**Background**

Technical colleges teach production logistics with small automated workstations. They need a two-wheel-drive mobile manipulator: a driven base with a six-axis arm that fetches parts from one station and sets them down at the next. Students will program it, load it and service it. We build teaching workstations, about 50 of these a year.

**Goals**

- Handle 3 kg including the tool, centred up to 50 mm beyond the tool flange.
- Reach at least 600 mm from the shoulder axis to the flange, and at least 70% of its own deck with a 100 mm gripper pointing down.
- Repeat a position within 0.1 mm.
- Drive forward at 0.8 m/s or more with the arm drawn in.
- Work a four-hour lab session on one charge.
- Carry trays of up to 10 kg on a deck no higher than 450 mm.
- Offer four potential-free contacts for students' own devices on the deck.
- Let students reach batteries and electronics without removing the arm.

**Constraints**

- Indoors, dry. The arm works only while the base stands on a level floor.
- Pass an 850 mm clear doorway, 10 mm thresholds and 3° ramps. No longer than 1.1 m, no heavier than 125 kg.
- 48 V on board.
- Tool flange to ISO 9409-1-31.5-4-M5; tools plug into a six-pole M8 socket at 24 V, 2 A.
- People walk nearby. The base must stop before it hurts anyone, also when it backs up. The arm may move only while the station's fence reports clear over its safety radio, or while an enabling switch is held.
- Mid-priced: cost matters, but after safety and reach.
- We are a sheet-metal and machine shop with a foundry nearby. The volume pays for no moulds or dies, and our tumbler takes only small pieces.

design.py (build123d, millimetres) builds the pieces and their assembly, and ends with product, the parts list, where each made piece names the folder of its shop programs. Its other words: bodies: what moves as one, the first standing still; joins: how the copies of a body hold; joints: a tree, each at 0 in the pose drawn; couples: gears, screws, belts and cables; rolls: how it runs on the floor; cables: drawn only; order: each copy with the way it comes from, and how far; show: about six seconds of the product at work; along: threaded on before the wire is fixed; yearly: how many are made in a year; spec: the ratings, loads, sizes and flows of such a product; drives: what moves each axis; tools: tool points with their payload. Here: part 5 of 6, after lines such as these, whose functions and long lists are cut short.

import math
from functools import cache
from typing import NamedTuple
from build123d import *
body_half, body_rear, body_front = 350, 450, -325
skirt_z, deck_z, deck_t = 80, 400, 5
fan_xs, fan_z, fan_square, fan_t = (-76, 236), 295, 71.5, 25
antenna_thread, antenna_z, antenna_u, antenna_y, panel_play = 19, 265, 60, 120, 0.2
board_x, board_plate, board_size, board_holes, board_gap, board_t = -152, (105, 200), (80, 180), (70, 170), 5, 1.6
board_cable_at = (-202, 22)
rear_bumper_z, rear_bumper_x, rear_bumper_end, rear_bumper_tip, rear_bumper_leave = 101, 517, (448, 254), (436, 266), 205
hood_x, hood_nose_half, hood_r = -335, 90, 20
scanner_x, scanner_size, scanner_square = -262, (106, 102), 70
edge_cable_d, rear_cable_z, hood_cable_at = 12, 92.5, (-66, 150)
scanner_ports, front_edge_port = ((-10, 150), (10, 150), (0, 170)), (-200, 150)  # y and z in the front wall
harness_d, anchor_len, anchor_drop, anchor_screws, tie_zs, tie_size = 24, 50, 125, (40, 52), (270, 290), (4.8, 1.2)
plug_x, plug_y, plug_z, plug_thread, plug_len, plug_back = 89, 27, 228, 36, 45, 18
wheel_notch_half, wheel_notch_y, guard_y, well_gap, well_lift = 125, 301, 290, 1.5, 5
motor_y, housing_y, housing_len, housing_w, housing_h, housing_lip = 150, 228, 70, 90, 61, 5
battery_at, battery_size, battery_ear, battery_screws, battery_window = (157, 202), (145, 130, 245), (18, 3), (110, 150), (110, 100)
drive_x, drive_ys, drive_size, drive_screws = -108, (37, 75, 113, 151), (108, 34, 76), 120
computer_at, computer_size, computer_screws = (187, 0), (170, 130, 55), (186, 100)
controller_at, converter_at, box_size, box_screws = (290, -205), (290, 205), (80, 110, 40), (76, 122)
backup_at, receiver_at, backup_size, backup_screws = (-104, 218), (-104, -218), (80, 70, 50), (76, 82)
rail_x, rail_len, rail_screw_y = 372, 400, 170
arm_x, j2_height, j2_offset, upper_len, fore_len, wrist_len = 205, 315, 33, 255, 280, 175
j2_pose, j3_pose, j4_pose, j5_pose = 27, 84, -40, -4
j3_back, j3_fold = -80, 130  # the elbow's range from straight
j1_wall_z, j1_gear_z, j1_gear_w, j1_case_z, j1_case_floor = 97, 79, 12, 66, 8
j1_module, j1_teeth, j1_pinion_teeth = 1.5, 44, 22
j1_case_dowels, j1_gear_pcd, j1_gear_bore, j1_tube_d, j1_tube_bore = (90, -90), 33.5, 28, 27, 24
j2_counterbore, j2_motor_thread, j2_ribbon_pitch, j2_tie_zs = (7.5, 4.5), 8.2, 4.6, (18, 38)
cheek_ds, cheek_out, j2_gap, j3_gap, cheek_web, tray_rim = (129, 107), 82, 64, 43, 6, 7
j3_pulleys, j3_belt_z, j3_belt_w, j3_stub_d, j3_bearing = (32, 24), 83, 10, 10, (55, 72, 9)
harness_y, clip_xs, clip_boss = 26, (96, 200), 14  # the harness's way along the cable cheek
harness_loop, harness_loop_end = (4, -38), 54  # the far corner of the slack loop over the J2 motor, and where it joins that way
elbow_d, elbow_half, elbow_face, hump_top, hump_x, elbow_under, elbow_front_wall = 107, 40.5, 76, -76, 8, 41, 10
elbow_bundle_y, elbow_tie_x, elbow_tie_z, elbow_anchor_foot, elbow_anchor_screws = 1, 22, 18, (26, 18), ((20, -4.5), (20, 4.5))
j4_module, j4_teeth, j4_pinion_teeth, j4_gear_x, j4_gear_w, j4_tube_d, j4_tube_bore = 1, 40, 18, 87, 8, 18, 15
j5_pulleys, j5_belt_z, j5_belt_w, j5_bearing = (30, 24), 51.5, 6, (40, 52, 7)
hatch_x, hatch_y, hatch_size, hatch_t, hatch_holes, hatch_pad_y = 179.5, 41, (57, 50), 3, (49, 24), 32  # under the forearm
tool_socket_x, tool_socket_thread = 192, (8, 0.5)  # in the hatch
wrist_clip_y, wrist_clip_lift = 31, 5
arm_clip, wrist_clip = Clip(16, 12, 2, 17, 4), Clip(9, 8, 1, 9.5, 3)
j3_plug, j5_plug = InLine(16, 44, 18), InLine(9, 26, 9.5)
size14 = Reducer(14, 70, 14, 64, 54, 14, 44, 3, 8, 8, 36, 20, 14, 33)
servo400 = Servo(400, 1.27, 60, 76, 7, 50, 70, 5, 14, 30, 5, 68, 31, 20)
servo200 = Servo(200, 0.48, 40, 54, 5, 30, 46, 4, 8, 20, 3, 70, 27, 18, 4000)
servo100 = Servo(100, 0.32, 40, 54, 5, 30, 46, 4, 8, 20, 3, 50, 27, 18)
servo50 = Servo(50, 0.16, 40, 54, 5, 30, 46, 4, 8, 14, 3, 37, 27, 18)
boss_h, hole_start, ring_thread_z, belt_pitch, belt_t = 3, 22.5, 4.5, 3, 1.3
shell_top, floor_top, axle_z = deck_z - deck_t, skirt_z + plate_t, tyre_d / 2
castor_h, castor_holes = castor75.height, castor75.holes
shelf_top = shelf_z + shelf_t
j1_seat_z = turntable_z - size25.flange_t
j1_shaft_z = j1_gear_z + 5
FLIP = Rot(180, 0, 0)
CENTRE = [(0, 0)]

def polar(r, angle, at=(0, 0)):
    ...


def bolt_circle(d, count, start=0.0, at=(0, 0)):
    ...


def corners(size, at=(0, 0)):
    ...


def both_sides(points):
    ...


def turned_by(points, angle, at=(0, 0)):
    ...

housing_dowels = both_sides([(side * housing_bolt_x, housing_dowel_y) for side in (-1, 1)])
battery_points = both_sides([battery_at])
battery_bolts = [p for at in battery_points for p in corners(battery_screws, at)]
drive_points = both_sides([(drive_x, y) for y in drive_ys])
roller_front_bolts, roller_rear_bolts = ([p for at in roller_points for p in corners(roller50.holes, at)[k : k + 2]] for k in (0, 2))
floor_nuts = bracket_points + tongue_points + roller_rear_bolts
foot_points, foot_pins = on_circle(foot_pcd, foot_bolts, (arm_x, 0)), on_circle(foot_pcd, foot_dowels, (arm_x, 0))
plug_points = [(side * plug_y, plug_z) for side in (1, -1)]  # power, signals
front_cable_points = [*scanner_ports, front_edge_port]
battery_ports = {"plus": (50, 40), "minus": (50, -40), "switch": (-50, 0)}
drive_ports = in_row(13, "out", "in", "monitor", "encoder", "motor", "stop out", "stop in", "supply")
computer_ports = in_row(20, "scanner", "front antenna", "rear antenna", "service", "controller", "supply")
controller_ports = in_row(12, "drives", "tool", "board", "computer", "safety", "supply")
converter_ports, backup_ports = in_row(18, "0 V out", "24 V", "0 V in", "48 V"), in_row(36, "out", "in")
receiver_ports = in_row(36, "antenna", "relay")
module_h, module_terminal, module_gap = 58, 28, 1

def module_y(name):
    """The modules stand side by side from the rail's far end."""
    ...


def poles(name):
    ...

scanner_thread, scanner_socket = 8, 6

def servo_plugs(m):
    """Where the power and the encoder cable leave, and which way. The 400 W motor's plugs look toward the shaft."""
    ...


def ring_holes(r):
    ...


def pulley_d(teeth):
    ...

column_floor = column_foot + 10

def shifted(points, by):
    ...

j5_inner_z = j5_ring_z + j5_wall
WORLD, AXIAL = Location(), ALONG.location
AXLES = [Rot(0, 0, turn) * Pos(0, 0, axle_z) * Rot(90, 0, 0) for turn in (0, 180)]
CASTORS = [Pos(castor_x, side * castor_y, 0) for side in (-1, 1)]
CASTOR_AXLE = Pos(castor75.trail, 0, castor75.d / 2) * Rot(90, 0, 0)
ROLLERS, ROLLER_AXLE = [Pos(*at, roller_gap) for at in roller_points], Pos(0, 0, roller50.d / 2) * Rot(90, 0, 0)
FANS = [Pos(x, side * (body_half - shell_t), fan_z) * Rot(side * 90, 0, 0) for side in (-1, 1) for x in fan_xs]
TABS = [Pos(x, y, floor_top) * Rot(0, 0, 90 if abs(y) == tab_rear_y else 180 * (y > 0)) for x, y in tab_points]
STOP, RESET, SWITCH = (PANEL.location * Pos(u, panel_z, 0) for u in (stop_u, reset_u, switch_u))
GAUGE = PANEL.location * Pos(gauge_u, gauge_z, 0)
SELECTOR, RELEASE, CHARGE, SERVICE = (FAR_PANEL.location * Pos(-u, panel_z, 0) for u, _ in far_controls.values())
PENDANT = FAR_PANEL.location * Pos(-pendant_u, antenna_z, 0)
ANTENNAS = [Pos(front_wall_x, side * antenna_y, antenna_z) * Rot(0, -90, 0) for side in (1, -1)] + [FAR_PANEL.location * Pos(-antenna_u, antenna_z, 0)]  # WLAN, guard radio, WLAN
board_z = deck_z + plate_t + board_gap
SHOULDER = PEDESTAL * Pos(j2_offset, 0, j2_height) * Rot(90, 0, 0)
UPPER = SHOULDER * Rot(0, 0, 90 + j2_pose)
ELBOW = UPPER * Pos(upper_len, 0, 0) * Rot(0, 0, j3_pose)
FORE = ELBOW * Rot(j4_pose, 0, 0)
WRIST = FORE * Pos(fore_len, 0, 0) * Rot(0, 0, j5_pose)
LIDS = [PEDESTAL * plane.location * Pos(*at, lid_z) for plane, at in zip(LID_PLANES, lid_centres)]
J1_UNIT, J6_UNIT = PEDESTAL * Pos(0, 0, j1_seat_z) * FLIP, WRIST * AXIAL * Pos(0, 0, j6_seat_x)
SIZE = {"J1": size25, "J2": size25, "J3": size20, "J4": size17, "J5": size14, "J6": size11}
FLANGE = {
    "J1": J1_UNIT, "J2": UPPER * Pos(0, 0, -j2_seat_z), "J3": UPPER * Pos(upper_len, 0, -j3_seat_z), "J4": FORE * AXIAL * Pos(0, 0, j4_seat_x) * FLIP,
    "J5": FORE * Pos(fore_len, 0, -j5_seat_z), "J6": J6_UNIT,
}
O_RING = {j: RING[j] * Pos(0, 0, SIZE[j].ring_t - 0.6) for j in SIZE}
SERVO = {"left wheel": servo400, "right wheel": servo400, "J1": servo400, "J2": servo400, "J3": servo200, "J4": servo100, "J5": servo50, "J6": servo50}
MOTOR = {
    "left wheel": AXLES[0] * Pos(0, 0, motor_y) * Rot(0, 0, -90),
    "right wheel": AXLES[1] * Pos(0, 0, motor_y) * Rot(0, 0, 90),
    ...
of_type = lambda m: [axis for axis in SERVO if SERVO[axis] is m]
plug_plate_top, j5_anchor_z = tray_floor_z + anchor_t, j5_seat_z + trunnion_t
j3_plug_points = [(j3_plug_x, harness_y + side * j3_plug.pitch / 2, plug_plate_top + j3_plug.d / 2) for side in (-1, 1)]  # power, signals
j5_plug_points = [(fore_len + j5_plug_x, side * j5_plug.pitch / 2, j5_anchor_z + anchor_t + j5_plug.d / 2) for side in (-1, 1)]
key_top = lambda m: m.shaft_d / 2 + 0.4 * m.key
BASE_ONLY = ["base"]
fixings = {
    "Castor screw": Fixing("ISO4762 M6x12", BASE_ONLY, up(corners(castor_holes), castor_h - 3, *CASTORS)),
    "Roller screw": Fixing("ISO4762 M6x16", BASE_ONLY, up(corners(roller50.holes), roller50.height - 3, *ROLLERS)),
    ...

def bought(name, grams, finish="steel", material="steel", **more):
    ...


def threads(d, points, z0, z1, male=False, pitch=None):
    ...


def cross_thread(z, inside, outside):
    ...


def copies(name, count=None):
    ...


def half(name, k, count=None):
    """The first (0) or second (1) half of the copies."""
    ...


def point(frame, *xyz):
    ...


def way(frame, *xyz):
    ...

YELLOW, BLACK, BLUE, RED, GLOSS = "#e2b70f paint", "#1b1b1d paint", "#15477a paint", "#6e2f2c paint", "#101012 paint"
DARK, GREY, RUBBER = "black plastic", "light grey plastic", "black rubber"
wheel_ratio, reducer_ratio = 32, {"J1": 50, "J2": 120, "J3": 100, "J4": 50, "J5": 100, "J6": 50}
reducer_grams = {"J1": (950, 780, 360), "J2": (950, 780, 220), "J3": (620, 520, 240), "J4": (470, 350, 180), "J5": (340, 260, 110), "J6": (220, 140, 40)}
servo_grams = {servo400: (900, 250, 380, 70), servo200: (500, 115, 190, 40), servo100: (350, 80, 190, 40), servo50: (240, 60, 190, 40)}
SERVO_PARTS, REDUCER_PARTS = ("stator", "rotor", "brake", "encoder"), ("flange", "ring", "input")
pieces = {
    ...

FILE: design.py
    "Charge gauge": bought("snap-in LED bar battery gauge 48 V", 12, "#c9c6bd plastic", "ABS"),
    "Rear safety edge": bought("self-adhesive safety edge 10 x 29, 8k2, 24 V", 220, RUBBER, "rubber"),
    "Front safety edge": bought("self-adhesive foam safety bumper 90 x 98, cut to shape, 8k2, 24 V", 800, RUBBER, "foam"),
    "Scanner": bought("safety laser scanner 24 V 7 W, 2 m protective range, four field sets switched by two input pairs, two OSSD outputs, Ethernet", 1200, DARK, "PC", threads=threads(4, corners((scanner_square,) * 2), 0, scanner_thread)),
    "Board spacer": bought("nylon spacer 3.2 x 6 x 5", 0.2, "white plastic", "PA6"),
    "Encoder cells": bought("encoder back-up pack 3.6 V, three lithium cells with protection, self-adhesive", 45, DARK, "ABS"),
    "J3 pulley": bought("timing pulley HTD 3M, 32 teeth, bore 10", 19, "aluminium", "aluminium", threads=cross_thread(0, j3_stub_d, pulley_d(j3_pulleys[0]))),
    "J3 motor pulley": bought(
        "flanged timing pulley HTD 3M, 24 teeth, bore 8 with keyway", 11, "aluminium", "aluminium",
        threads=cross_thread(0, 2 * key_top(servo200), pulley_d(j3_pulleys[1])),
    ),
    "J3 belt": bought("timing belt HTD 315-3M-10", 8, RUBBER, "rubber"),
    "J5 pulley": bought("timing pulley HTD 3M, 30 teeth, bore 20", 6, "aluminium", "aluminium", threads=cross_thread(0, size14.shaft_d, pulley_d(j5_pulleys[0]))),
    "J5 motor pulley": bought(
        "flanged timing pulley HTD 3M, 24 teeth, bore 8 with keyway", 7, "aluminium", "aluminium",
        threads=cross_thread(0, 2 * key_top(servo50), pulley_d(j5_pulleys[1])),
    ),
    "J5 belt": bought("timing belt HTD 246-3M-6", 4, RUBBER, "rubber"),
    "J6 seal": bought("rotary shaft seal 45 x 62 x 7 NBR", 14, RUBBER, "rubber NBR"),
    **{f"{j} O-ring": {"bought": f"ORING {SIZE[j].o_ring}x1.5"} for j in O_RING},
    **{name: {"bought": f.bought} for name, f in fixings.items()},
}
for name, like in (
    ("Release button", "Reset button"), ("Release button nut", "Reset button nut"), ("Antenna nut", "Reset button nut"), ("Release selector nut", "Stop button nut"), ("Service socket nut", "Charge socket nut"),
    ("Pendant socket nut", "Charge socket nut"),
):
    pieces[name] = dict(pieces[like])
pieces["Rear deck screw"]["finish"] = pieces["Strip screw"]["finish"] = pieces["Foot screw"]["finish"] = "blackened steel"
for name in ("Cap screw", "Cover screw", "Lid screw", "Belt cover screw", "Wrist cap screw", "Hatch screw", "Tray stop screw"):
    pieces[name]["finish"] = "blackened steel"
pieces["Red ring screw"]["finish"] = pieces["Elbow cap screw"]["finish"] = BLUE  # their heads are touched in with the arm's paint
for joint, number, grams in (("J2", 6818, 270), ("J3", 6811, 80), ("J5", 6808, 33)):
    for ring, share in (("outer", 0.7), ("inner", 0.3)):
        pieces[f"{joint} bearing {ring}"] = bought(f"deep groove ball bearing {number}-2RS", round(grams * share))
for m, grams in servo_grams.items():
    name = f"servo motor 48 V {m.watts} W, {m.torque} Nm at {m.rpm} rpm, with 24 V brake and absolute encoder"
    for part, g, finish in zip(SERVO_PARTS, grams, ("#2b2d30 paint", "steel", "#2b2d30 paint", DARK)):
        pieces[f"Servo {m.watts} W {part}"] = bought(name, g, finish)
    pieces[f"Servo {m.watts} W rotor"]["threads"] = threads(m.key, CENTRE, m.shaft_len, m.shaft_len - 2.5 * m.key)
for joint, r in SIZE.items():
    shaft = {"J2": "keyed", "J3": "solid", "J6": "keyed"}.get(joint, "hollow")
    name = f"strain wave reducer size {r.size}, {reducer_ratio[joint]}:1, with crossed roller bearing and {shaft} input"
    for part, g in zip(REDUCER_PARTS, reducer_grams[joint]):
        pieces[f"{joint} reducer {part}"] = bought(name, g)
    pieces[f"{joint} reducer ring"]["threads"] = threads(r.screw, ring_holes(r), r.ring_t, ring_thread_z)
pieces["J1 reducer input"]["threads"] = threads(3, bolt_circle(j1_gear_pcd, 4), j1_seat_z - j1_shaft_z, j1_seat_z - j1_shaft_z - 8)


def motor(axis, parts=SERVO_PARTS):
    m = SERVO[axis]
    return [f"Servo {m.watts} W {part}-{of_type(m).index(axis) + 1}" for part in parts]


def reducer(joint, parts=REDUCER_PARTS):
    return [f"{joint} reducer {part}-1" for part in parts]


def ones(*names):
    return [f"{name}-1" for name in names]


case = lambda axis: motor(axis, ("stator", "brake", "encoder"))
rotor = lambda axis: motor(axis, ("rotor",))
SIDES = ("left", "right")

# ---------------------------------------------------------------- what moves as one
bodies = {
    "base": ["Floor plate-1"],
    "shoulder": ones("Shoulder", "Name plate", "J1 reducer flange", "J2 reducer ring", "J2 O-ring", "J2 bearing outer") + copies("Shoulder cap", 2) + copies("J2 cable tie", 2) + case("J2"),
    "upper arm": ones(
        "Upper arm", "J2 reducer flange", "J2 bearing inner", "J2 trunnion", "Cable cover", "Drive cover", "J3 motor plate", "J3 belt", "J3 reducer flange",
        "J3 bearing inner", "J3 trunnion", "Plug plate",
    ) + copies("Harness clip", 2) + copies("J3 connector", 2) + copies("J3 connector tie", 2) + case("J3"),
    "elbow": ones(
        "Elbow", "J3 reducer ring", "J3 O-ring", "J3 bearing outer", "J4 motor flange", "J4 cable tube", "Red ring", "J4 reducer ring", "J4 O-ring", "Elbow cap", "Elbow anchor",
    ) + copies("Harness tie", 2) + case("J4"),
    "forearm": ones(
        "Forearm", "J4 reducer flange", "Belt cover", "Wrist cap", "Tool socket", "J5 motor plate", "J5 belt", "J5 reducer flange", "J5 bearing inner", "J5 trunnion",
        "Forearm hatch", "Forearm anchor", "J5 anchor", "J5 connector tie",
    ) + ["Harness tie-3"] + copies("J5 connector", 2) + case("J5"),
    "wrist": ones("Wrist", "J5 reducer ring", "J5 O-ring", "J5 bearing outer", "J6 motor flange", "J6 reducer flange", "J6 seal", "Wrist clip", "Wrist clip spacer") + case("J6"),
    "flange": ones("Tool flange", "J6 reducer ring", "J6 O-ring"),
    "J1 input": ones("J1 reducer input", "J1 gear"),
    "J1 rotor": rotor("J1") + ones("J1 pinion"),
    "J2 rotor": rotor("J2") + ones("J2 reducer input"),
    "J3 input": ones("J3 reducer input", "J3 pulley"),
    "J3 rotor": rotor("J3") + ones("J3 motor pulley"),
    "J4 input": ones("J4 reducer input", "J4 gear"),
    "J4 rotor": rotor("J4") + ones("J4 pinion"),
    "J5 input": ones("J5 reducer input", "J5 pulley"),
    "J5 rotor": rotor("J5") + ones("J5 motor pulley"),
    "J6 rotor": rotor("J6") + ones("J6 reducer input"),
    "mushroom": ones("Stop button mushroom"),
}
for k, side in enumerate(SIDES):
    on_axle = ("Axle", "Wheel key", "Gearbox key", "Axle spacer", "Gearbox output", "Tyre", "Rim face", "Rim back", "Axle washer", "Axle nut")
    bodies[f"{side} wheel"] = [f"{name}-{k + 1}" for name in on_axle] + half("Axle bearing inner", k, 4)
    bodies[f"{side} wheel rotor"] = rotor(f"{side} wheel") + [f"Gearbox input-{k + 1}"]
    bodies[f"{side} castor"] = [f"Castor fork-{k + 1}"]
    bodies[f"{side} castor wheel"] = [f"Castor wheel-{k + 1}"]
    bodies[f"{side} roller"] = [f"Anti-tip roller wheel-{k + 1}"]
for name, f in fixings.items():
    if f.bodies != BASE_ONLY:
        bodies[f.bodies[0]] += copies(name)


def joined(how, to, *others):
    return [[other, to, how] for other in others]


clinched_in = ["Castor bridge-1"] * 4 + ["Castor bridge-2"] * 4 + ["Floor plate-1"] * len(floor_nuts + battery_bolts) + ["Front carrier-1"] * len(roller_front_bolts)
rail_modules = ones("Breaker", "Fuse block", "Precharge resistor", "Bus block", "Terminal block", "Safety relay") + copies("Contactor", 2)
clinch_nuts = copies("Clinch nut", len(clinched_in))
frame_nuts, carrier_nuts = clinch_nuts[: -len(roller_front_bolts)], clinch_nuts[-len(roller_front_bolts) :]
joins = [
    *joined("weld", "Floor plate-1", "Front rail-1", "Rear rail-1", *copies("Long rail", 2), *copies("Castor bridge", 2), *copies("Mudguard", 2), *copies("Well wall", 2)),
    *[[wall, guard, "weld"] for wall, guard in zip(copies("Well wall", 2), copies("Mudguard", 2))],
    *joined("weld", "Front rail-1", *copies("Long rail", 2), *half("Post", 0, 4)),
    *joined("weld", "Rear rail-1", *copies("Long rail", 2), *half("Post", 1, 4)),
    *[[cap, post, "weld"] for cap, post in zip(copies("Post cap", 4), copies("Post", 4))],
    *[[nut, sheet, "press"] for nut, sheet in zip(clinch_nuts, clinched_in)],
    *[join for k in (0, 1) for join in joined("press", f"Axle housing-{k + 1}", *half("Axle bearing outer", k, 4))],
    *[join for k in (0, 1) for join in joined("press", f"Axle-{k + 1}", *half("Axle bearing inner", k, 4))],
    *[[pin, f"Axle housing-{1 + (y > 0)}", "press"] for pin, (_, y) in zip(copies("Housing dowel"), housing_dowels)],
    *joined("press", "Arm plate-1", "Foot dowel-1", "Foot diamond pin-1"),
    *joined("tie", "Harness anchor-1", *copies("Cable tie", len(tie_zs))),
    *[[band, part, "tie"] for band, part in zip(copies("J2 cable tie", 2), motor("J2", ("stator", "brake")))],
    *[join for band in copies("J3 connector tie", 2) for join in joined("tie", band, "Plug plate-1", *copies("J3 connector", 2))],
    *joined("tie", "Elbow anchor-1", *copies("Harness tie", 2)),
    *joined("tie", "Forearm anchor-1", "Harness tie-3"),
    *joined("tie", "J5 connector tie-1", "J5 anchor-1", *copies("J5 connector", 2)),
    *joined("snap", "Mounting rail-1", *rail_modules),
    *joined("weld", "Shell-1", "Front wall-1", "Top rim-1", *copies("Foot tab", len(TABS))),
    *joined("weld", "Brow-1", "Front wall-1", "Top rim-1"),
    *joined("snap", "Shell-1", "Main switch-1", "Charge gauge-1", "Grommet-5"),
    *joined("snap", "Front wall-1", *copies("Grommet", len(front_cable_points))),
    *joined("snap", "Hood wall-1", "Grommet-6"),
    *joined("snap", "Front deck-1", "Deck grommet-1"),
    *joined("crimp", "Front rail-1", *half("Rivet nut", 0, 4)),
    *joined("crimp", "Rear rail-1", *half("Rivet nut", 1, 4)),
    *[join for k in (0, 1) for join in joined("weld", f"Castor bridge-{k + 1}", *half("Bridge end", k, 4))],
    *joined("weld", "Rear carrier-1", *copies("Bumper bracket", 2)),
    *joined("glue", "Rear pad-1", "Rear carrier-1", "Rear safety edge-1"),
    *joined("weld", "Hood wall-1", "Front carrier-1", "Hood top-1"),
    *joined("glue", "Hood wall-1", "Front safety edge-1"),
    *[[cells, lid, "glue"] for cells, lid in zip(copies("Encoder cells", 2), copies("Box lid", 2))],
    *joined("press", "Pedestal-1", *copies("J1 case dowel")),
    *joined("press", "J1 gear case-1", "J1 cable tube-1"),
    *joined("glue", "Shoulder-1", "Name plate-1"),
    *joined("press", "Elbow-1", *copies("Neck dowel")),
    *joined("press", "J4 motor flange-1", "J4 cable tube-1"),
    *joined("press", "Wrist-1", "J6 seal-1"),
    *joined("press", "Red ring-1", "J4 stop pin-1", "Red ring dowel-1"),
    *joined("glue", "Shoulder-1", "J2 bearing outer-1"),  # with retaining compound
    *[[f"{j} bearing inner-1", f"{j} trunnion-1", "press"] for j in ("J3", "J5")],
]


# ---------------------------------------------------------------- axes
def hinge(name, on, moves, frame, axis=(0, 0, 1), **more):
    return {"name": name, "type": "hinge", "on": on, "moves": moves, "at": point(frame), "axis": way(frame, *axis), **more}


def from_pose(low, high, pose):
    return [low - pose, high - pose]


X, MINUS_Z = (1, 0, 0), (0, 0, -1)
# The arm's ranges are the controller's limits. J1 and J4, which twist the harness, have hard stops 5 degrees beyond them.
# Each joint is zeroed by its two marks, which find the motor's turn; the encoder's stored angle within that turn does the rest.
joints = [
    hinge("J1", "base", "shoulder", FLANGE["J1"], MINUS_Z, range=[-160, 160]),
    hinge("J2", "shoulder", "upper arm", SHOULDER, range=from_pose(-120, 120, j2_pose)),
    hinge("J3", "upper arm", "elbow", ELBOW, range=from_pose(j3_back, j3_fold, j3_pose)),
    hinge("J4", "elbow", "forearm", FLANGE["J4"], MINUS_Z, range=from_pose(-160, 160, j4_pose)),
    hinge("J5", "forearm", "wrist", WRIST, range=from_pose(-120, 120, j5_pose)),
    hinge("J6", "wrist", "flange", J6_UNIT, range=[-360, 360]),
    hinge("J1 input", "base", "J1 input", FLANGE["J1"], MINUS_Z),
    hinge("J1 rotor", "base", "J1 rotor", MOTOR["J1"]),
    hinge("J2 rotor", "shoulder", "J2 rotor", MOTOR["J2"], MINUS_Z),
    hinge("J3 input", "upper arm", "J3 input", FLANGE["J3"]),
    hinge("J3 rotor", "upper arm", "J3 rotor", MOTOR["J3"], MINUS_Z),
    hinge("J4 input", "elbow", "J4 input", FLANGE["J4"], MINUS_Z),
    hinge("J4 rotor", "elbow", "J4 rotor", MOTOR["J4"]),
    hinge("J5 input", "forearm", "J5 input", FLANGE["J5"]),
    hinge("J5 rotor", "forearm", "J5 rotor", MOTOR["J5"], MINUS_Z),
    hinge("J6 rotor", "wrist", "J6 rotor", MOTOR["J6"]),
    {
        "name": "stop", "type": "slide", "on": "base", "moves": "mushroom", "at": point(STOP), "axis": way(STOP, *MINUS_Z), "range": [0, 4],
        "holds_by": ones("Stop button mushroom", "Stop button body"),
    },
]


def geared(follows, joint, output):
    """The wave generator runs against a flexspline output, and with a circular spline output."""
    ratio = -reducer_ratio[joint] if output == "flange" else reducer_ratio[joint] + 1
    return {"follows": follows, "drive": joint, "ratio": ratio, "between": reducer(joint, ("input", output)), "unit": True}


couples = [
    geared("J1 input", "J1", "flange"),
    {"follows": "J1 rotor", "drive": "J1 input", "ratio": -j1_teeth / j1_pinion_teeth, "between": ones("J1 pinion", "J1 gear")},
    geared("J2 rotor", "J2", "flange"),
    geared("J3 input", "J3", "ring"),
    {"follows": "J3 rotor", "drive": "J3 input", "between": ones("J3 motor pulley", "J3 pulley"), "belt": "J3 belt-1"},
    geared("J4 input", "J4", "flange"),
    {"follows": "J4 rotor", "drive": "J4 input", "ratio": -j4_teeth / j4_pinion_teeth, "between": ones("J4 pinion", "J4 gear")},
    geared("J5 input", "J5", "ring"),
    {"follows": "J5 rotor", "drive": "J5 input", "between": ones("J5 motor pulley", "J5 pulley"), "belt": "J5 belt-1"},
    geared("J6 rotor", "J6", "ring"),
]
for k, side in enumerate(SIDES):
    outward = (0, 0, 1 - 2 * k)
    joints += [
        hinge(f"{side} wheel", "base", f"{side} wheel", AXLES[k] * Pos(0, 0, housing_y + housing_len / 2), outward),
        hinge(f"{side} wheel rotor", "base", f"{side} wheel rotor", MOTOR[f"{side} wheel"], outward),
        hinge(f"{side} castor", "base", f"{side} castor", CASTORS[k] * Pos(0, 0, castor_h - 10)),
        hinge(f"{side} castor wheel", f"{side} castor", f"{side} castor wheel", CASTORS[k] * CASTOR_AXLE),
        hinge(f"{side} roller", "base", f"{side} roller", ROLLERS[k] * ROLLER_AXLE),
    ]
    couples.append({
        "follows": f"{side} wheel rotor", "drive": f"{side} wheel", "ratio": wheel_ratio, "between": [f"Gearbox input-{k + 1}", f"Gearbox output-{k + 1}"],
        "unit": True,
    })

# rated and peak torque in Nm after the gearing, and speed in degrees a second, at no more than the motors' rated speed
# The base stands between its axle and its castors, with 80 Nm to spare either way when 3 kg is held at full reach. The controller keeps the arm's
# inertial moment under 30 Nm, and the base under 1.5 m/s2; it drives at 1 m/s only forward with the arm drawn in, and otherwise at 0.2 m/s.
# When the power fails, the spring brakes give 6 m/s2 and the base pitches 4.8 degrees onto its anti-tip rollers, over which it would need 8 m/s2 to tip.
ratings = {
    "left wheel": (36, 70, 500), "right wheel": (36, 70, 500), "J1": (51, 127, 180), "J2": (87, 217, 150), "J3": (44, 96, 177), "J4": (21, 44, 162),
    "J5": (12, 36, 142), "J6": (3.5, 8, 324),
}
drives = [{"joint": axis, "by": motor(axis, ("stator", "rotor")), "rated": rated, "peak": peak, "speed": speed, "brake": True} for axis, (rated, peak, speed) in ratings.items()]

# ---------------------------------------------------------------- cables
# 48 V: two 24 V packs in series (30 Ah, 60 A, 120 A peak; the main switch has a pole for each protection board) feed the 63 A breaker on 10 mm2.
#   Behind the breaker, the fuse block feeds the converter (10 A), the gauge (1 A) and the charging socket (15 A, dead behind its blocking diode).
#   Two contactors in series feed the bus block. Contactor 1 closes first and charges the drives through 22 ohm (2.5 A); contactor 2 follows after 1 s.
# 48 V drive bus: one 20 A fuse and one cable (48 V and 0 V on 2.5 mm2, logic and brake 24 V on 0.75 mm2) to each of the eight drives (12 A, 36 A peak).
#   Wheels and arm never run together: the wheels draw 70 A at most, the arm 100 A.
# 24 V, 10 A: from the converter to the terminal block, and from there to the computer (1.5 A), controller with tool port (2.3 A), safety relay with
#   coils, scanner and guard receiver (0.9 A), four fans (0.3 A), release supply (0.1 A) and the drives' logic (1.2 A).
# 24 V for the eight brakes (2.3 A) comes through the second poles of both contactors, so that they close whenever either contactor drops.
# 0 V: the converter is isolated. One link of 2.5 mm2 joins the 0 V of the bus block to that of the terminal block, and the drives' logic and the brakes return through it.
# Motors: drives 7 and 8 run the left and right wheel, and drives 6 down to 1 run J1 to J6. Each has an encoder lead and a power lead of fine-stranded ETFE cores in a
#   braid: three phases and earth (1.5 mm2 for 11 A and 33 A peak at 400 W, 0.75 mm2 for 6 A at 200 W, 0.34 mm2 for 3 A and less) and 0.25 mm2 for the brake.
#   The arm's leads start at one power and one signal plug under the deck. Those beyond the upper arm part at two connectors before J3, and those of J6 again
#   at J5, so that a lead is changed through two joints at most. Contacts are crimped on, and pushed into the housings once the leads are drawn in.
# 3.6 V: each pack in the connector box backs up three of the arm's encoders, and is joined to their leads in the arm's signal plug.
# Signals: the computer to its two antennas and, by Ethernet, to the service socket, scanner and controller; the controller to the drives (EtherCAT chain),
#   the safety relay, the relay board and the tool socket on the forearm (24 V 2 A, two outputs, two inputs).
# Stop: the stop button's two channels and the reset button each have an input of the safety relay. It tells the controller to brake at 2 m/s2, and 0.6 s later
#   drops both STO chains and, by an output each, both contactors. It resets only if both mirror contacts have closed.
# Driving: both safety edges and the scanner stop the base alike, but drop only the wheels' STO. The relay reads both wheel encoders at their drives' monitor
#   ports and switches the scanner's field: 0.8 m ahead up to 1 m/s, 0.45 m up to 0.5 m/s, and no further than the bumper's skin up to 0.2 m/s, the limit for
#   docking, turning and reversing. From that speed the base stops in 20 mm, within the give of either bumper, so it creeps up to a bench and backs away from
#   what blocks a longer field. The fields take in the tyres. While the reset button is held, the base may back off a pressed edge.
# Arm: the scanner does not guard it. Its STO is lifted only while both wheels stand with their STO dropped, and either the station's fence or light curtain
#   reports the arm's whole zone clear through the guard receiver, or the pendant's enabling switch is held; the controller then keeps the tool under 250 mm/s.
# Charging: the charger's plug bridges the socket's pilot pole to 0 V. While it does, the relay keeps both STO chains dropped and the controller refuses jobs.
# Release: the selector picks both wheels or one joint, and the held button opens that brake from the release supply through a diode, with all else off.
#   Its lines reach the drives in the cables of the two STO chains.
# In the arm the leads lie loose in a sleeve, held on each side of a joint and slack between. J1: harness anchor and ties on the J2 motor. J2: those ties and the
#   first clip. J3: second clip and elbow anchor. J4: elbow anchor and forearm anchor, both on its axis. J5: J5 anchor and wrist clip.
LINKS = {"base": WORLD, "shoulder": SHOULDER, "upper arm": UPPER, "elbow": ELBOW, "forearm": FORE, "wrist": WRIST}
leads = {servo400: (7, 4), servo200: (5.5, 4), servo100: (4.5, 4), servo50: (4.5, 4)}  # power, encoder
drive_of = dict(zip(SERVO, [drive_points[k] for k in (6, 7, 5, 4, 3, 2, 1, 0)]))


def on(body, *points):
    return [(body, (LINKS[body] * Pos(*p)).position) for p in points]


def cable(d, path, finish=RUBBER):
    """Runs straight between the corners of the path, and rounds each as widely as its neighbours allow, up to six diameters."""
    legs = [b - a for (_, a), (_, b) in zip(path, path[1:])]
    wish = [0, *[6 * d * math.tan(math.radians(a.get_angle(b)) / 2) for a, b in zip(legs, legs[1:])], 0]
    room = [min(1, (leg.length - 1) / (a + b + 1e-9)) for leg, a, b in zip(legs, wish, wish[1:])]
    reach = [0, *[w * min(a, b) for w, a, b in zip(wish[1:], room, room[1:])], 0]
    through = []
    for k, leg in enumerate(legs):
        heading = leg.normalized()
        for (body, corner), step in ((path[k], reach[k]), (path[k + 1], -reach[k + 1])):
            through.append([body, [round(v, 2) for v in corner + heading * step], [round(v, 4) for v in heading]])
    return {"d": d, "finish": finish, "through": through}


def over(d, start, end, z, *via, finish=RUBBER):
    """Up from one plug, across at that height, and down to the other."""
    return cable(d, on("base", start, (*start[:2], z), *[(x, y, z) for x, y in via], (*end[:2], z), end), finish)


def drive_port(axis, port):
    x, y = drive_of[axis]
    return (x + drive_ports[port], y - 2, floor_top + drive_size[2] + 8)


def box_port(at, z, size, ports):
    return lambda name: (at[0] + ports[name], at[1] - size[1] / 3, z + size[2] + 8)


computer_port, backup_port = box_port(computer_at, shelf_top, computer_size, computer_ports), box_port(backup_at, floor_top, backup_size, backup_ports)
receiver_port = box_port(receiver_at, floor_top, backup_size, receiver_ports)
controller_port, converter_port = box_port(controller_at, shelf_top, box_size, controller_ports), box_port(converter_at, shelf_top, box_size, converter_ports)
battery_port = lambda k, name: (*shifted([battery_ports[name]], battery_points[k])[0], floor_top + battery_size[2] + 12)


def terminal(name, side, pole):
    return (rail_x + side * module_terminal, module_y(name) + poles(name)[pole], shelf_top + module_h - 3)


def from_panel(d, place, depth, end, z, *via):
    """From the back of a control, across at that height, and down to its terminal."""
    back, behind = point(place, 0, 0, -depth), point(place, 0, 0, -depth - 8 * d)
    return cable(d, on("base", back, behind, *[(x, y, z) for x, y in via], (*end[:2], z), end))


aisle = lambda side: [(255, side * 68), (0, side * 68)]  # the way from the switchgear to the drives, between the plug bracket and the posts
arm_leads = [(axis, k) for axis in list(SERVO)[2:] for k in (0, 1)] + [("tool", 1)]  # power is 0, signals are 1
past_j1, past_j2, past_j3 = arm_leads[2:], arm_leads[4:], arm_leads[6:]
j3_lanes = {("J4", 0): 210, ("J5", 0): 270, ("J6", 0): 330, ("J6", 1): 30, ("J5", 1): 90, ("J4", 1): 150}  # round the tool's lead
clip_z = plug_plate_top + arm_clip.t + arm_clip.d / 2
lead_d = lambda axis, k: leads[SERVO[axis]][k] if axis in SERVO else 4


def lane(lead, bundle, r):
    """A lead's place in a round bundle; the tool's lies in the middle."""
    return (0, 0) if lead == bundle[-1] else polar(r, 360 * bundle.index(lead) / (len(bundle) - 1))


def contact(axis, k, x):
    return (x, *shifted([lane((axis, k), arm_leads, 9)], plug_points[k])[0])


def at_motor(axis, k, step=0):
    return tuple((MOTOR[axis] * Pos(*servo_plugs(SERVO[axis])[0][k]) * Pos(0, 0, step)).position)


def base_lead(axis, k):
    """From a drive to its wheel motor, or to the arm's plug."""
    d, start = lead_d(axis, k), drive_port(axis, ("motor", "encoder")[k])
    if "wheel" in axis:
        bend, z = at_motor(axis, k, 26 if at_motor(axis, k)[2] > axle_z else 44), 250 + 10 * k
        return cable(d, on("base", start, (*start[:2], z), (*bend[:2], z), bend, at_motor(axis, k)))
    end = contact(axis, k, plug_x - plug_back)
    return cable(d, on("base", start, (*start[:2], end[2]), contact(axis, k, 20), end))


def arm_lead(axis, k):
    """From the arm's plug to one of the first three motors, or to a connector on the upper arm."""
    lead, d, side, start = (axis, k), lead_d(axis, k), 2 * k - 1, contact(axis, k, plug_x + plug_len)
    if axis == "J1":
        end = at_motor(axis, k, -11)
        return cable(d, on("base", start, contact(axis, k, arm_x - 30), (arm_x - 30, start[1], 285), (*end[:2], 325), end))
    x, y = lane(lead, past_j1, 8.3)
    path = on("base", start, (arm_x + x, y, start[2]), (arm_x + x, y, deck_z + j1_case_z + 10)) + on("shoulder", (x - j2_offset, column_floor + 22, -y))
    if axis == "J2":
        plug = (SHOULDER.inverse() * Pos(at_motor(axis, k))).position
        return cable(d, path + on("shoulder", (0, -85, 7 * k - 30), (12, -46, 7 * k - 30), (41, -31, 7 * k - 26), (plug.X, plug.Y, 4), tuple(plug)))
    across, under, top = j2_ribbon_pitch * (past_j2.index(lead) - 4), -servo400.frame / 2 - 3, cheek_out + 6
    path += on("shoulder", (across - 12, -90, -20), (across, under, -20), (across, under, top))
    (y, z), (loop_x, loop_y) = lane(lead, past_j2, 5.2), harness_loop
    path += on("upper arm", (loop_x, loop_y + y, top + z), (harness_loop_end, harness_y + y, top + z), *[(clip_xs[0] + x, harness_y + y, clip_z + z) for x in (-22, 14)])
    if axis == "J3":
        plug = (UPPER.inverse() * Pos(at_motor(axis, k))).position
        return cable(d, path[:-1] + on("upper arm", (clip_xs[0] + 18, harness_y + y, clip_z + z), (plug.X, plug.Y, clip_z + 4), tuple(plug)))
    return cable(d, path + on("upper arm", *[in_j3_plug(lead, -j3_plug.length / 2 - x) for x in (8, 0)]))


def in_j3_plug(lead, x):
    """A lead's place in its connector on the upper arm, so far from the connector's middle."""
    x0, y0, z0 = j3_plug_points[lead[1]]
    z, y = polar(3.5, j3_lanes.get(lead, 270))
    return (x0 + x, y0 + y, z0 + z)


def fore_lead(axis, k):
    """From the connector on the upper arm through J3: to the J4 motor, or on through J4 to the J5 motor, the tool socket or the connector at J5."""
    lead, d, side, end = (axis, k), lead_d(axis, k), 2 * k - 1, j3_plug.length / 2
    x, y = polar(4.7, j3_lanes[lead]) if lead in j3_lanes else (0, 0)
    (u, v), across, bend = turned_by([(x, y)], j3_pose)[0], y + elbow_bundle_y, 3 * d + 1.5
    path = on("upper arm", in_j3_plug(lead, end), in_j3_plug(lead, end + 6), *[(clip_xs[1] + step, harness_y + y, clip_z + x) for step in (-11, 26)], (upper_len + u, v, clip_z + 2 + x))
    if axis == "J4":
        plug = (ELBOW.inverse() * Pos(at_motor(axis, k))).position
        return cable(d, path + on("elbow", (x, across, bend - 1), (x, across, -1), (-36, across + 4, -1), (-31, plug.Y, plug.Z), tuple(plug)))
    path += on("elbow", (x, across, x + bend), (x, across, x), (x + bend, across, x), (elbow_tie_x + 20, across, x), (elbow_face, y, x))
    y, z = turned_by([(y, x)], -j4_pose)[0]
    if axis == "tool":
        return cable(d, path + on("forearm", (163, y, z), (168, 23, 0), (tool_socket_x, 23, 0), (tool_socket_x, hatch_y + hatch_t - 8, 0)))
    if axis == "J5":  # with angled plugs, and a loop that lets them be drawn out
        x, plug_y, plug_z = (FORE.inverse() * MOTOR[axis] * Pos(*servo_plugs(servo50)[0][k]) * Pos(0, servo50.frame / 8, 5.5)).position
        return cable(d, path + on("forearm", (167, y, z), (166 - 3 * k, -36, z - 3), (163 - 3 * k, -34, plug_z), (x - 16, plug_y, plug_z), (x, plug_y, plug_z)))
    x0, y0, z0 = j5_plug_points[k]
    return cable(d, path + on(
        "forearm", (167, y, z), (171, 24 + 2.5 * side, 26 - 2 * side), (207, 24 + 2.5 * side, 28 - 2 * side), (220, 6.5 + 2.5 * side, 37.5), (236, y0, 38.5), (x0 - j5_plug.length / 2, y0, z0 - 1),
    ))


def wrist_lead(k):
    """From the connector at J5 down the trunnion, in a slack turn round the hub to the clip, and on to the J6 motor."""
    (x0, y0, z0), out, z = j5_plug_points[k], 2.2 * (1 - 2 * k), j5_inner_z + wrist_clip_lift + wrist_clip.t + wrist_clip.d / 2
    plug, y = (WRIST.inverse() * Pos(at_motor("J6", k))).position, -3 - 1.5 * out
    return cable(lead_d("J6", k), on("forearm", (x0 + j5_plug.length / 2, y0, z0), (fore_len + 9, y0, z0)) + on(
        "wrist", (9, y, z), (-24 - out, y, z), (-22 - out, wrist_clip_y + out, z), (20 + out, wrist_clip_y + out, z), (36, plug.Y, plug.Z - 2), tuple(plug),
    ))


PLUS, MINUS = "red plastic", "blue plastic"
chain = sorted(SERVO, key=lambda axis: drive_of[axis][1])
wheel_chain, arm_chain = [chain[0], chain[-1]], chain[1:-1]
relay_in = {name: terminal("relay", 1, k) for k, name in enumerate(("stop", "reset", "front edge", "rear edge", "scanner", "guard", "left wheel", "right wheel", "pendant", "charger"))}
relay_out = {name: terminal("relay", -1, k) for k, name in enumerate(("controller", "wheel STO", "arm STO", "fields", "coil 1", "coil 2", "mirror 1", "mirror 2", "supply"))}
plus24 = lambda k: terminal("terminals", -1, k)
tool_contact = contact("tool", 1, plug_x - plug_back)
cables = [
    cable(7, on("base", battery_port(1, "plus"), (*battery_port(1, "plus")[:2], 372), (300, 200, 372), (*terminal("breaker", 1, 1)[:2], 250), terminal("breaker", 1, 1)), PLUS),
    over(7, battery_port(0, "minus"), terminal("breaker", 1, 0), 372, (345, -200), finish=MINUS),
    over(7, battery_port(0, "plus"), battery_port(1, "minus"), 370, (280, -100), (280, 100), finish=PLUS),
    over(7, terminal("breaker", -1, 1), terminal("contactor 1", -1, 1), 225, finish=PLUS),
    over(7, terminal("contactor 1", 1, 1), terminal("contactor 2", 1, 1), 215, finish=PLUS),
    over(7, terminal("contactor 2", -1, 1), terminal("bus", 1, 3), 230, finish=PLUS),
    over(7, terminal("breaker", -1, 0), terminal("bus", 1, 2), 245, finish=MINUS),
    over(3.5, terminal("contactor 2", 1, 1), terminal("precharge", 1, 0), 200, finish=PLUS),
    over(3.5, terminal("precharge", -1, 0), terminal("contactor 2", -1, 1), 200, finish=PLUS),
    over(7, terminal("breaker", -1, 1), terminal("fuses", -1, 1), 212, finish=PLUS),
    over(7, terminal("breaker", -1, 0), terminal("fuses", 1, 0), 238, finish=MINUS),
    over(3.5, terminal("fuses", 1, 1), converter_port("48 V"), 252, finish=PLUS),
    over(3.5, terminal("fuses", -1, 2), converter_port("0 V in"), 206, finish=MINUS),
    over(3.5, converter_port("24 V"), terminal("terminals", 1, 1), 266, (375, 150), finish=PLUS),
    over(3.5, converter_port("0 V out"), terminal("terminals", 1, 0), 272, (375, 140), finish=MINUS),
    over(3.5, terminal("terminals", 1, 0), terminal("bus", 1, 2), 210, (418, -55), finish=MINUS),
    over(3.5, terminal("terminals", 1, 2), terminal("bus", 1, 0), 200, finish=PLUS),
    over(3.5, terminal("terminals", 1, 3), terminal("contactor 1", -1, 2), 258, finish=PLUS),
    over(3.5, terminal("contactor 1", 1, 2), terminal("contactor 2", 1, 2), 226, finish=PLUS),
    over(3.5, terminal("contactor 2", -1, 2), terminal("bus", 1, 1), 220, finish=PLUS),
    *[over(7, terminal("bus", -1, k // 2), drive_port(axis, "supply"), 204 + 8 * (k % 4), *aisle(1 if k > 3 else -1)) for k, axis in enumerate(chain)],
    over(5, plus24(3), computer_port("supply"), 240),
    over(5, plus24(0), controller_port("supply"), 208),
    over(4, plus24(2), backup_port("in"), 246, (335, 50), *aisle(1)),
    over(4, plus24(1), relay_out["supply"], 210),
    *[over(4, relay_out[f"{what} {n}"], terminal(f"contactor {n}", side, 0), 274 + 6 * n + 3 * side) for what, side in (("coil", -1), ("mirror", 1)) for n in (1, 2)],
    over(4, relay_out["controller"], controller_port("safety"), 200),
    over(5, relay_out["wheel STO"], drive_port(wheel_chain[0], "stop in"), 246, (345, -60), *aisle(-1)),
    over(5, relay_out["arm STO"], drive_port(arm_chain[0], "stop in"), 254, (345, -60), *aisle(-1)),
    *[over(4, drive_port(axis, "monitor"), relay_in[axis], 298, *aisle(side)[::-1], (345, side * 60)) for axis, side in zip(wheel_chain, (-1, 1))],
    over(4, receiver_port("relay"), relay_in["guard"], 306, *aisle(-1)[::-1], (345, -60)),
    over(5, computer_port("controller"), controller_port("computer"), 254, (255, -70)),
    over(5, controller_port("drives"), drive_port(chain[0], "in"), 238, *aisle(-1)),
    *[over(4, drive_port(a, "out"), drive_port(b, "in"), 196) for a, b in zip(chain, chain[1:])],
    *[over(5, drive_port(a, "stop out"), drive_port(b, "stop in"), z) for run, z in ((arm_chain, 196), (wheel_chain, 204)) for a, b in zip(run, run[1:])],
    cable(4, on(
        "base", controller_port("tool"), (*controller_port("tool")[:2], 262), (260, -68, 262), (25, -68, 262), (25, *tool_contact[1:]), tool_contact,
    )),
    *[base_lead(axis, k) for axis in SERVO for k in (0, 1)],
    *[arm_lead(*lead) for lead in arm_leads],
    *[fore_lead(*lead) for lead in past_j3],
    *[wrist_lead(k) for k in (0, 1)],
    from_panel(5, STOP, 38, relay_in["stop"], 300),
    from_panel(4, RESET, 28, relay_in["reset"], 285),
    from_panel(4, SWITCH, 24, battery_port(0, "switch"), 384, (300, -190), (150, -175)),
    from_panel(4, SWITCH, 24, battery_port(1, "switch"), 376, (345, -60), (345, 190), (240, 275), (120, 275)),
    from_panel(4, GAUGE, 18, terminal("fuses", 1, 2), 330),
    from_panel(6, CHARGE, 24, terminal("fuses", -1, 0), 290),
    from_panel(3, CHARGE * Pos(0, 7, 0), 24, relay_in["charger"], 322, (385, 100)),
    from_panel(4, PENDANT, 24, relay_in["pendant"], 258, (390, 90)),
    from_panel(5, SERVICE, 24, computer_port("service"), 305, (345, 60), (260, -43)),
    from_panel(3, ANTENNAS[0], 15, computer_port("front antenna"), 280, (0, 68), (110, 68)),
    from_panel(3, ANTENNAS[1], 15, receiver_port("antenna"), antenna_z),
    from_panel(3, ANTENNAS[2], 15, computer_port("rear antenna"), 300, (260, 150), (255, -30)),
    from_panel(4, RELEASE, 28, backup_port("out"), 350, (280, 295), (0, 295)),
    *[from_panel(4, SELECTOR * Pos(0, 3 * side, 0), 38, drive_port(run[-1], "stop out"), 340 + 3 * side, (250, 300), (0, 300)) for run, side in ((wheel_chain, -1), (arm_chain, 1))],
    cable(4, on("base", point(RELEASE, 0, 0, -28), point(RELEASE, 0, 0, -62), point(SELECTOR, 0, 0, -62), point(SELECTOR, 0, 0, -38))),
    *[from_panel(3, place * Pos(20, 36, 0) * FLIP, fan_t, plus24(k), 356 + 4 * k, *both_sides([(60, 290), (260, 290), (345, 128)])[k // 2 :: 2][k % 2 :]) for k, place in enumerate(FANS)],
    *[cable(3, on(
        "base", point(lid, 0, 0, -22), point(lid, 0, 0, -36), (arm_x - 86, 12 * side, 430), (arm_x - 86, 12 * side, 300),
        (arm_x - 45, 4 * side - plug_y, 270), (arm_x - 45, 4 * side - plug_y, plug_z), (plug_x + plug_len, 4 * side - plug_y, plug_z),
    )) for lid, side in zip(LIDS, (-1, 1))],
    *[cable(5, on(
        "base", (scanner_x + scanner_size[0] / 2 - scanner_socket, *port), (-60, *port), (-10, port[0], z), *[(*p, z) for p in via], (*end[:2], z), end,
    )) for port, z, end, via in zip(
        scanner_ports, (272, 290, 314), (computer_port("scanner"), relay_in["scanner"], relay_out["fields"]), ([(50, -68), (110, -68)], [(50, 68), (335, 68)], [(50, -68), (335, -68)]),
    )],
    cable(4, on(
        "base", (hood_x - 3, *hood_cable_at), (hood_x + 40, *hood_cable_at), (-215, *front_edge_port), (-150, *front_edge_port),
        (-60, -120, 280), (0, -68, 280), (340, -68, 280), (*relay_in["front edge"][:2], 280), relay_in["front edge"],
    )),
    cable(4, on(
        "base", (rear_bumper_x + 5, 0, rear_bumper_z), (rear_bumper_x - 2, 0, rear_cable_z - 8), (body_rear + 20, 0, rear_cable_z),
        (body_rear - 22, 0, rear_cable_z), (body_rear - 22, -80, 225), (*relay_in["rear edge"][:2], 225), relay_in["rear edge"],
    )),
    cable(5, on(
        "base", (board_x - board_size[0] / 2 + 6, board_cable_at[1], board_z + 6), (*board_cable_at, board_z + 6), (*board_cable_at, 362),
        (0, -68, 340), (262, -68, 340), (*controller_port("board")[:2], 320), controller_port("board"),
    )),
]

# ---------------------------------------------------------------- order of assembly
def put(what, frame=WORLD, side=(0, 0, 1), travel=60):
    """What comes in along that direction of that frame."""
    return {"put": [what] if isinstance(what, str) else list(what), "from": way(frame, *side), "travel": travel}


def first(*what):
    return {"put": list(what)}


def drive_in(name, which=None):
    """One step for each direction in which these screws or dowels go in."""
    f, steps = fixings[name], {}
    for copy, place in zip(copies(name), f.places):
        if which is None or copy in which:
            steps.setdefault(tuple(round(v, 4) + 0 for v in way(place)), put([], place, travel=int(f.bought.split("x")[1]) + 2))["put"].append(copy)
    return list(steps.values())


def group(name, *steps):
    return {"group": name, "steps": list(steps)}


def wheel_unit(k):
    axle, n, axis = AXLES[k], k + 1, f"{SIDES[k]} wheel"
    inner, outer = ([f"Axle bearing {ring}-{2 * k + i}" for ring in ("outer", "inner")] for i in (1, 2))
    return [
        group(
            f"{axis} unit",
            first(f"Axle housing-{n}"),
            put(outer, axle, MINUS_Z, 80),
            put(f"Axle-{n}", axle, MINUS_Z, 170),
            put(inner, axle, MINUS_Z, 50),
            put(f"Gearbox key-{n}", axle, X, 10),
            put([f"Gearbox {part}-{n}" for part in ("case", "input", "output")], axle, MINUS_Z, 40),
            *drive_in("Gearbox screw", half("Gearbox screw", k)),
            put(motor(axis), axle, MINUS_Z, 40),
            *drive_in("Wheel motor screw", half("Wheel motor screw", k)),
            *drive_in("Housing dowel", copies("Housing dowel")[k::2]),
        ),
        {"put": [f"@{axis} unit"], "path": [[0, 0, well_lift - 0.5], way(axle, 0, 0, 340)]},
    ]


def wheel(k):
    axle, n = AXLES[k], k + 1
    return [
        put(f"Axle spacer-{n}", axle, travel=100),
        put(f"Wheel key-{n}", axle, X, 10),
        put([f"{part}-{n}" for part in ("Tyre", "Rim face", "Rim back")], axle, travel=100),
        put(f"Axle washer-{n}", axle, travel=25),
        put(f"Axle nut-{n}", axle, travel=25),
    ]


def fork_joint(joint, hub, travel):
    """The reducer comes through the far cheek, and its ring's screws through the near one."""
    belted = [put(f"{joint} pulley-1", hub, MINUS_Z, 20), *drive_in(f"{joint} pulley screw")] if f"{joint} pulley" in pieces else []
    return [
        group(f"{joint} reducer", first(*reducer(joint)), put(f"{joint} O-ring-1", hub, travel=5), *belted),
        put(f"@{joint} reducer", hub, MINUS_Z, travel),
        *drive_in(f"{joint} flange screw"),
        *drive_in(f"{joint} ring screw"),
    ]


def second_bearing(joint, hub, travel):
    """The bearing is pressed onto its trunnion by its inner ring, and both slide in through the near cheek."""
    return [
        group(f"{joint} support", first(f"{joint} trunnion-1"), put(bearing(joint), hub, MINUS_Z, 15)),
        put(f"@{joint} support", hub, travel=travel),
        *drive_in(f"{joint} trunnion screw"),
    ]


bearing = lambda joint: ones(f"{joint} bearing outer", f"{joint} bearing inner")
BELOW, MINUS_X = MINUS_Z, (-1, 0, 0)
far_parts = ("Release selector", "Release button", "Charge socket", "Service socket", "Pendant socket")
order = [
    first("Floor plate-1"),
    put(ones("Front rail", "Rear rail")),
    put(copies("Long rail", 2)),
    put(copies("Post", 4)),
    put(copies("Post cap", 4)),
    put(copies("Castor bridge", 2) + copies("Mudguard", 2)),
    put(copies("Well wall", 2), travel=200),
    put(copies("Bridge end", 4), travel=30),
    put(frame_nuts[: -len(battery_bolts)] + copies("Rivet nut", 4), travel=15),
    put(frame_nuts[-len(battery_bolts) :], side=BELOW, travel=15),
    *[put([f"Castor {part}-{n}" for part in ("plate", "fork", "wheel")], side=BELOW, travel=40) for n in (1, 2)],
    *drive_in("Castor screw"),
    *wheel_unit(0),
    *wheel_unit(1),
    *drive_in("Housing screw"),
    group(
        "electrics",
        first("Shelf-1"),
        put(ones("Computer", "Controller", "Converter", "Mounting rail")),
        *drive_in("Electronics screw"),
        *drive_in("Rail screw"),
        put(rail_modules, travel=20),
    ),
    put("@electrics", travel=290),
    *drive_in("Shelf screw"),
    put(copies("Servo drive", 8) + ones("Release supply", "Guard receiver"), travel=80),
    *drive_in("Drive screw"),
    put(copies("Battery", 2), travel=300),
    *drive_in("Battery screw"),
    group(
        "arm plate", first("Arm plate-1"), put(ones("Harness anchor", "Plug bracket"), side=BELOW, travel=20), *drive_in("Anchor screw"),
        put(copies("Arm connector", 2), side=X, travel=25), put(copies("Arm connector nut", 2), side=MINUS_X, travel=20),
    ),
    put("@arm plate", travel=200),
    *drive_in("Post screw"),
    *drive_in("Foot dowel"),
    put("Foot diamond pin-1", travel=10),  # its lands stand square to the line between the two pins
    group(
        "shell",
        first("Shell-1"),
        put("Front wall-1", side=MINUS_X, travel=60),
        put("Brow-1", side=MINUS_X, travel=60),
        put("Top rim-1", travel=20),
        put(copies("Foot tab", len(TABS)), side=BELOW, travel=20),
        *[{"put": [f"Fan-{k + 1}"], "path": [way(place, 0, 0, 30), [0, 0, -260]]} for k, place in enumerate(FANS)],
        *drive_in("Fan screw"),
        *[put(half("Fan nut", k, 16), FANS[2 * k], travel=12) for k in (0, 1)],
        put(ones("Stop button body", "Stop button mushroom"), STOP, travel=45),
        put(ones("Reset button", "Main switch", "Charge gauge"), STOP, travel=35),
        put(ones("Stop button nut", "Reset button nut"), STOP, MINUS_Z, 42),
        put(ones(*far_parts) + ["Antenna-3"], CHARGE, travel=45),
        put(ones(*[f"{name} nut" for name in far_parts]) + ["Antenna nut-3"], CHARGE, MINUS_Z, 42),
        put(copies("Antenna", 2), side=MINUS_X, travel=20),
        put(copies("Antenna nut", 2), side=X, travel=20),
        put(copies("Grommet", 5), side=X, travel=10),
    ),
    put("@shell", travel=340),
    *drive_in("Shell screw"),
    group("rear bumper", first("Rear carrier-1"), put(copies("Bumper bracket", 2), side=BELOW), put("Rear pad-1"), put("Rear safety edge-1", side=X)),
    put("@rear bumper", side=X, travel=90),
    group(
        "front bumper", first("Front carrier-1"), put(carrier_nuts, travel=15), put("Hood wall-1"), put("Hood top-1"), put("Grommet-6", side=X, travel=10),
        put("Front safety edge-1", side=MINUS_X, travel=170), put("Scanner-1", travel=120), *drive_in("Scanner screw"),
    ),
    put("@front bumper", side=MINUS_X, travel=220),
    *drive_in("Bumper screw"),
    *[put([f"Anti-tip roller {part}-{n}" for part in ("fork", "wheel")], side=BELOW, travel=20) for n in (1, 2)],
    *drive_in("Roller screw"),
    *wheel(0),
    *wheel(1),
    put("Arm pad-1", travel=20),
    group(
        "waist",
        first("Shoulder-1"),
        put(bearing("J2"), SHOULDER, travel=20),
        put(reducer("J1"), side=BELOW, travel=20),
        *drive_in("J1 flange screw"),
        *drive_in("J1 stop screw"),
        put("J1 O-ring-1", side=BELOW, travel=30),
        put("Pedestal-1", side=BELOW, travel=70),
        *drive_in("J1 ring screw"),
        *drive_in("J1 case dowel"),
        put("J1 gear-1", side=BELOW, travel=100),
        *drive_in("J1 gear screw"),
        group("J1 motor", first(*motor("J1")), put("J1 pinion-1", travel=30), *drive_in("J1 pinion screw")),
        group("J1 drive", first("J1 gear case-1"), put("J1 cable tube-1", travel=40), put("@J1 motor", side=BELOW, travel=40), *drive_in("J1 motor screw")),
        put("@J1 drive", side=BELOW, travel=160),
        *drive_in("J1 case screw"),
    ),
    put("@waist", travel=80),
    *[{"put": [name], "path": [[0, 0, 40], [2 * (x - arm_x), 2 * y, 0]]} for name, (x, y) in zip(copies("Foot screw"), foot_points)],
    put("Upper arm-1", UPPER, X, 150),
    *fork_joint("J2", UPPER, 50),
    put(motor("J2"), UPPER, travel=160),
    *drive_in("J2 motor screw"),
    *drive_in("J2 shaft screw"),
    {"put": copies("J2 cable tie", 2), "in_place": "tied"},
    put("J2 trunnion-1", UPPER, travel=40),
    *drive_in("J2 trunnion screw"),
    put("Elbow-1", UPPER, X, 140),
    *fork_joint("J3", UPPER, 60),
    *second_bearing("J3", UPPER, 60),
    group(
        "J3 drive", first(*motor("J3")), put("J3 motor plate-1", UPPER, MINUS_Z, 35), *drive_in("J3 motor screw"),
        put("J3 motor pulley-1", UPPER, MINUS_Z, 30), *drive_in("J3 motor pulley screw"),
    ),
    put("@J3 drive", UPPER, MINUS_Z, 140),
    {"put": ["J3 belt-1"], "in_place": "wound"},  # an endless belt, laid over both pulleys and tightened by sliding the motor plate
    *drive_in("J3 plate screw"),
    *drive_in("Neck dowel"),
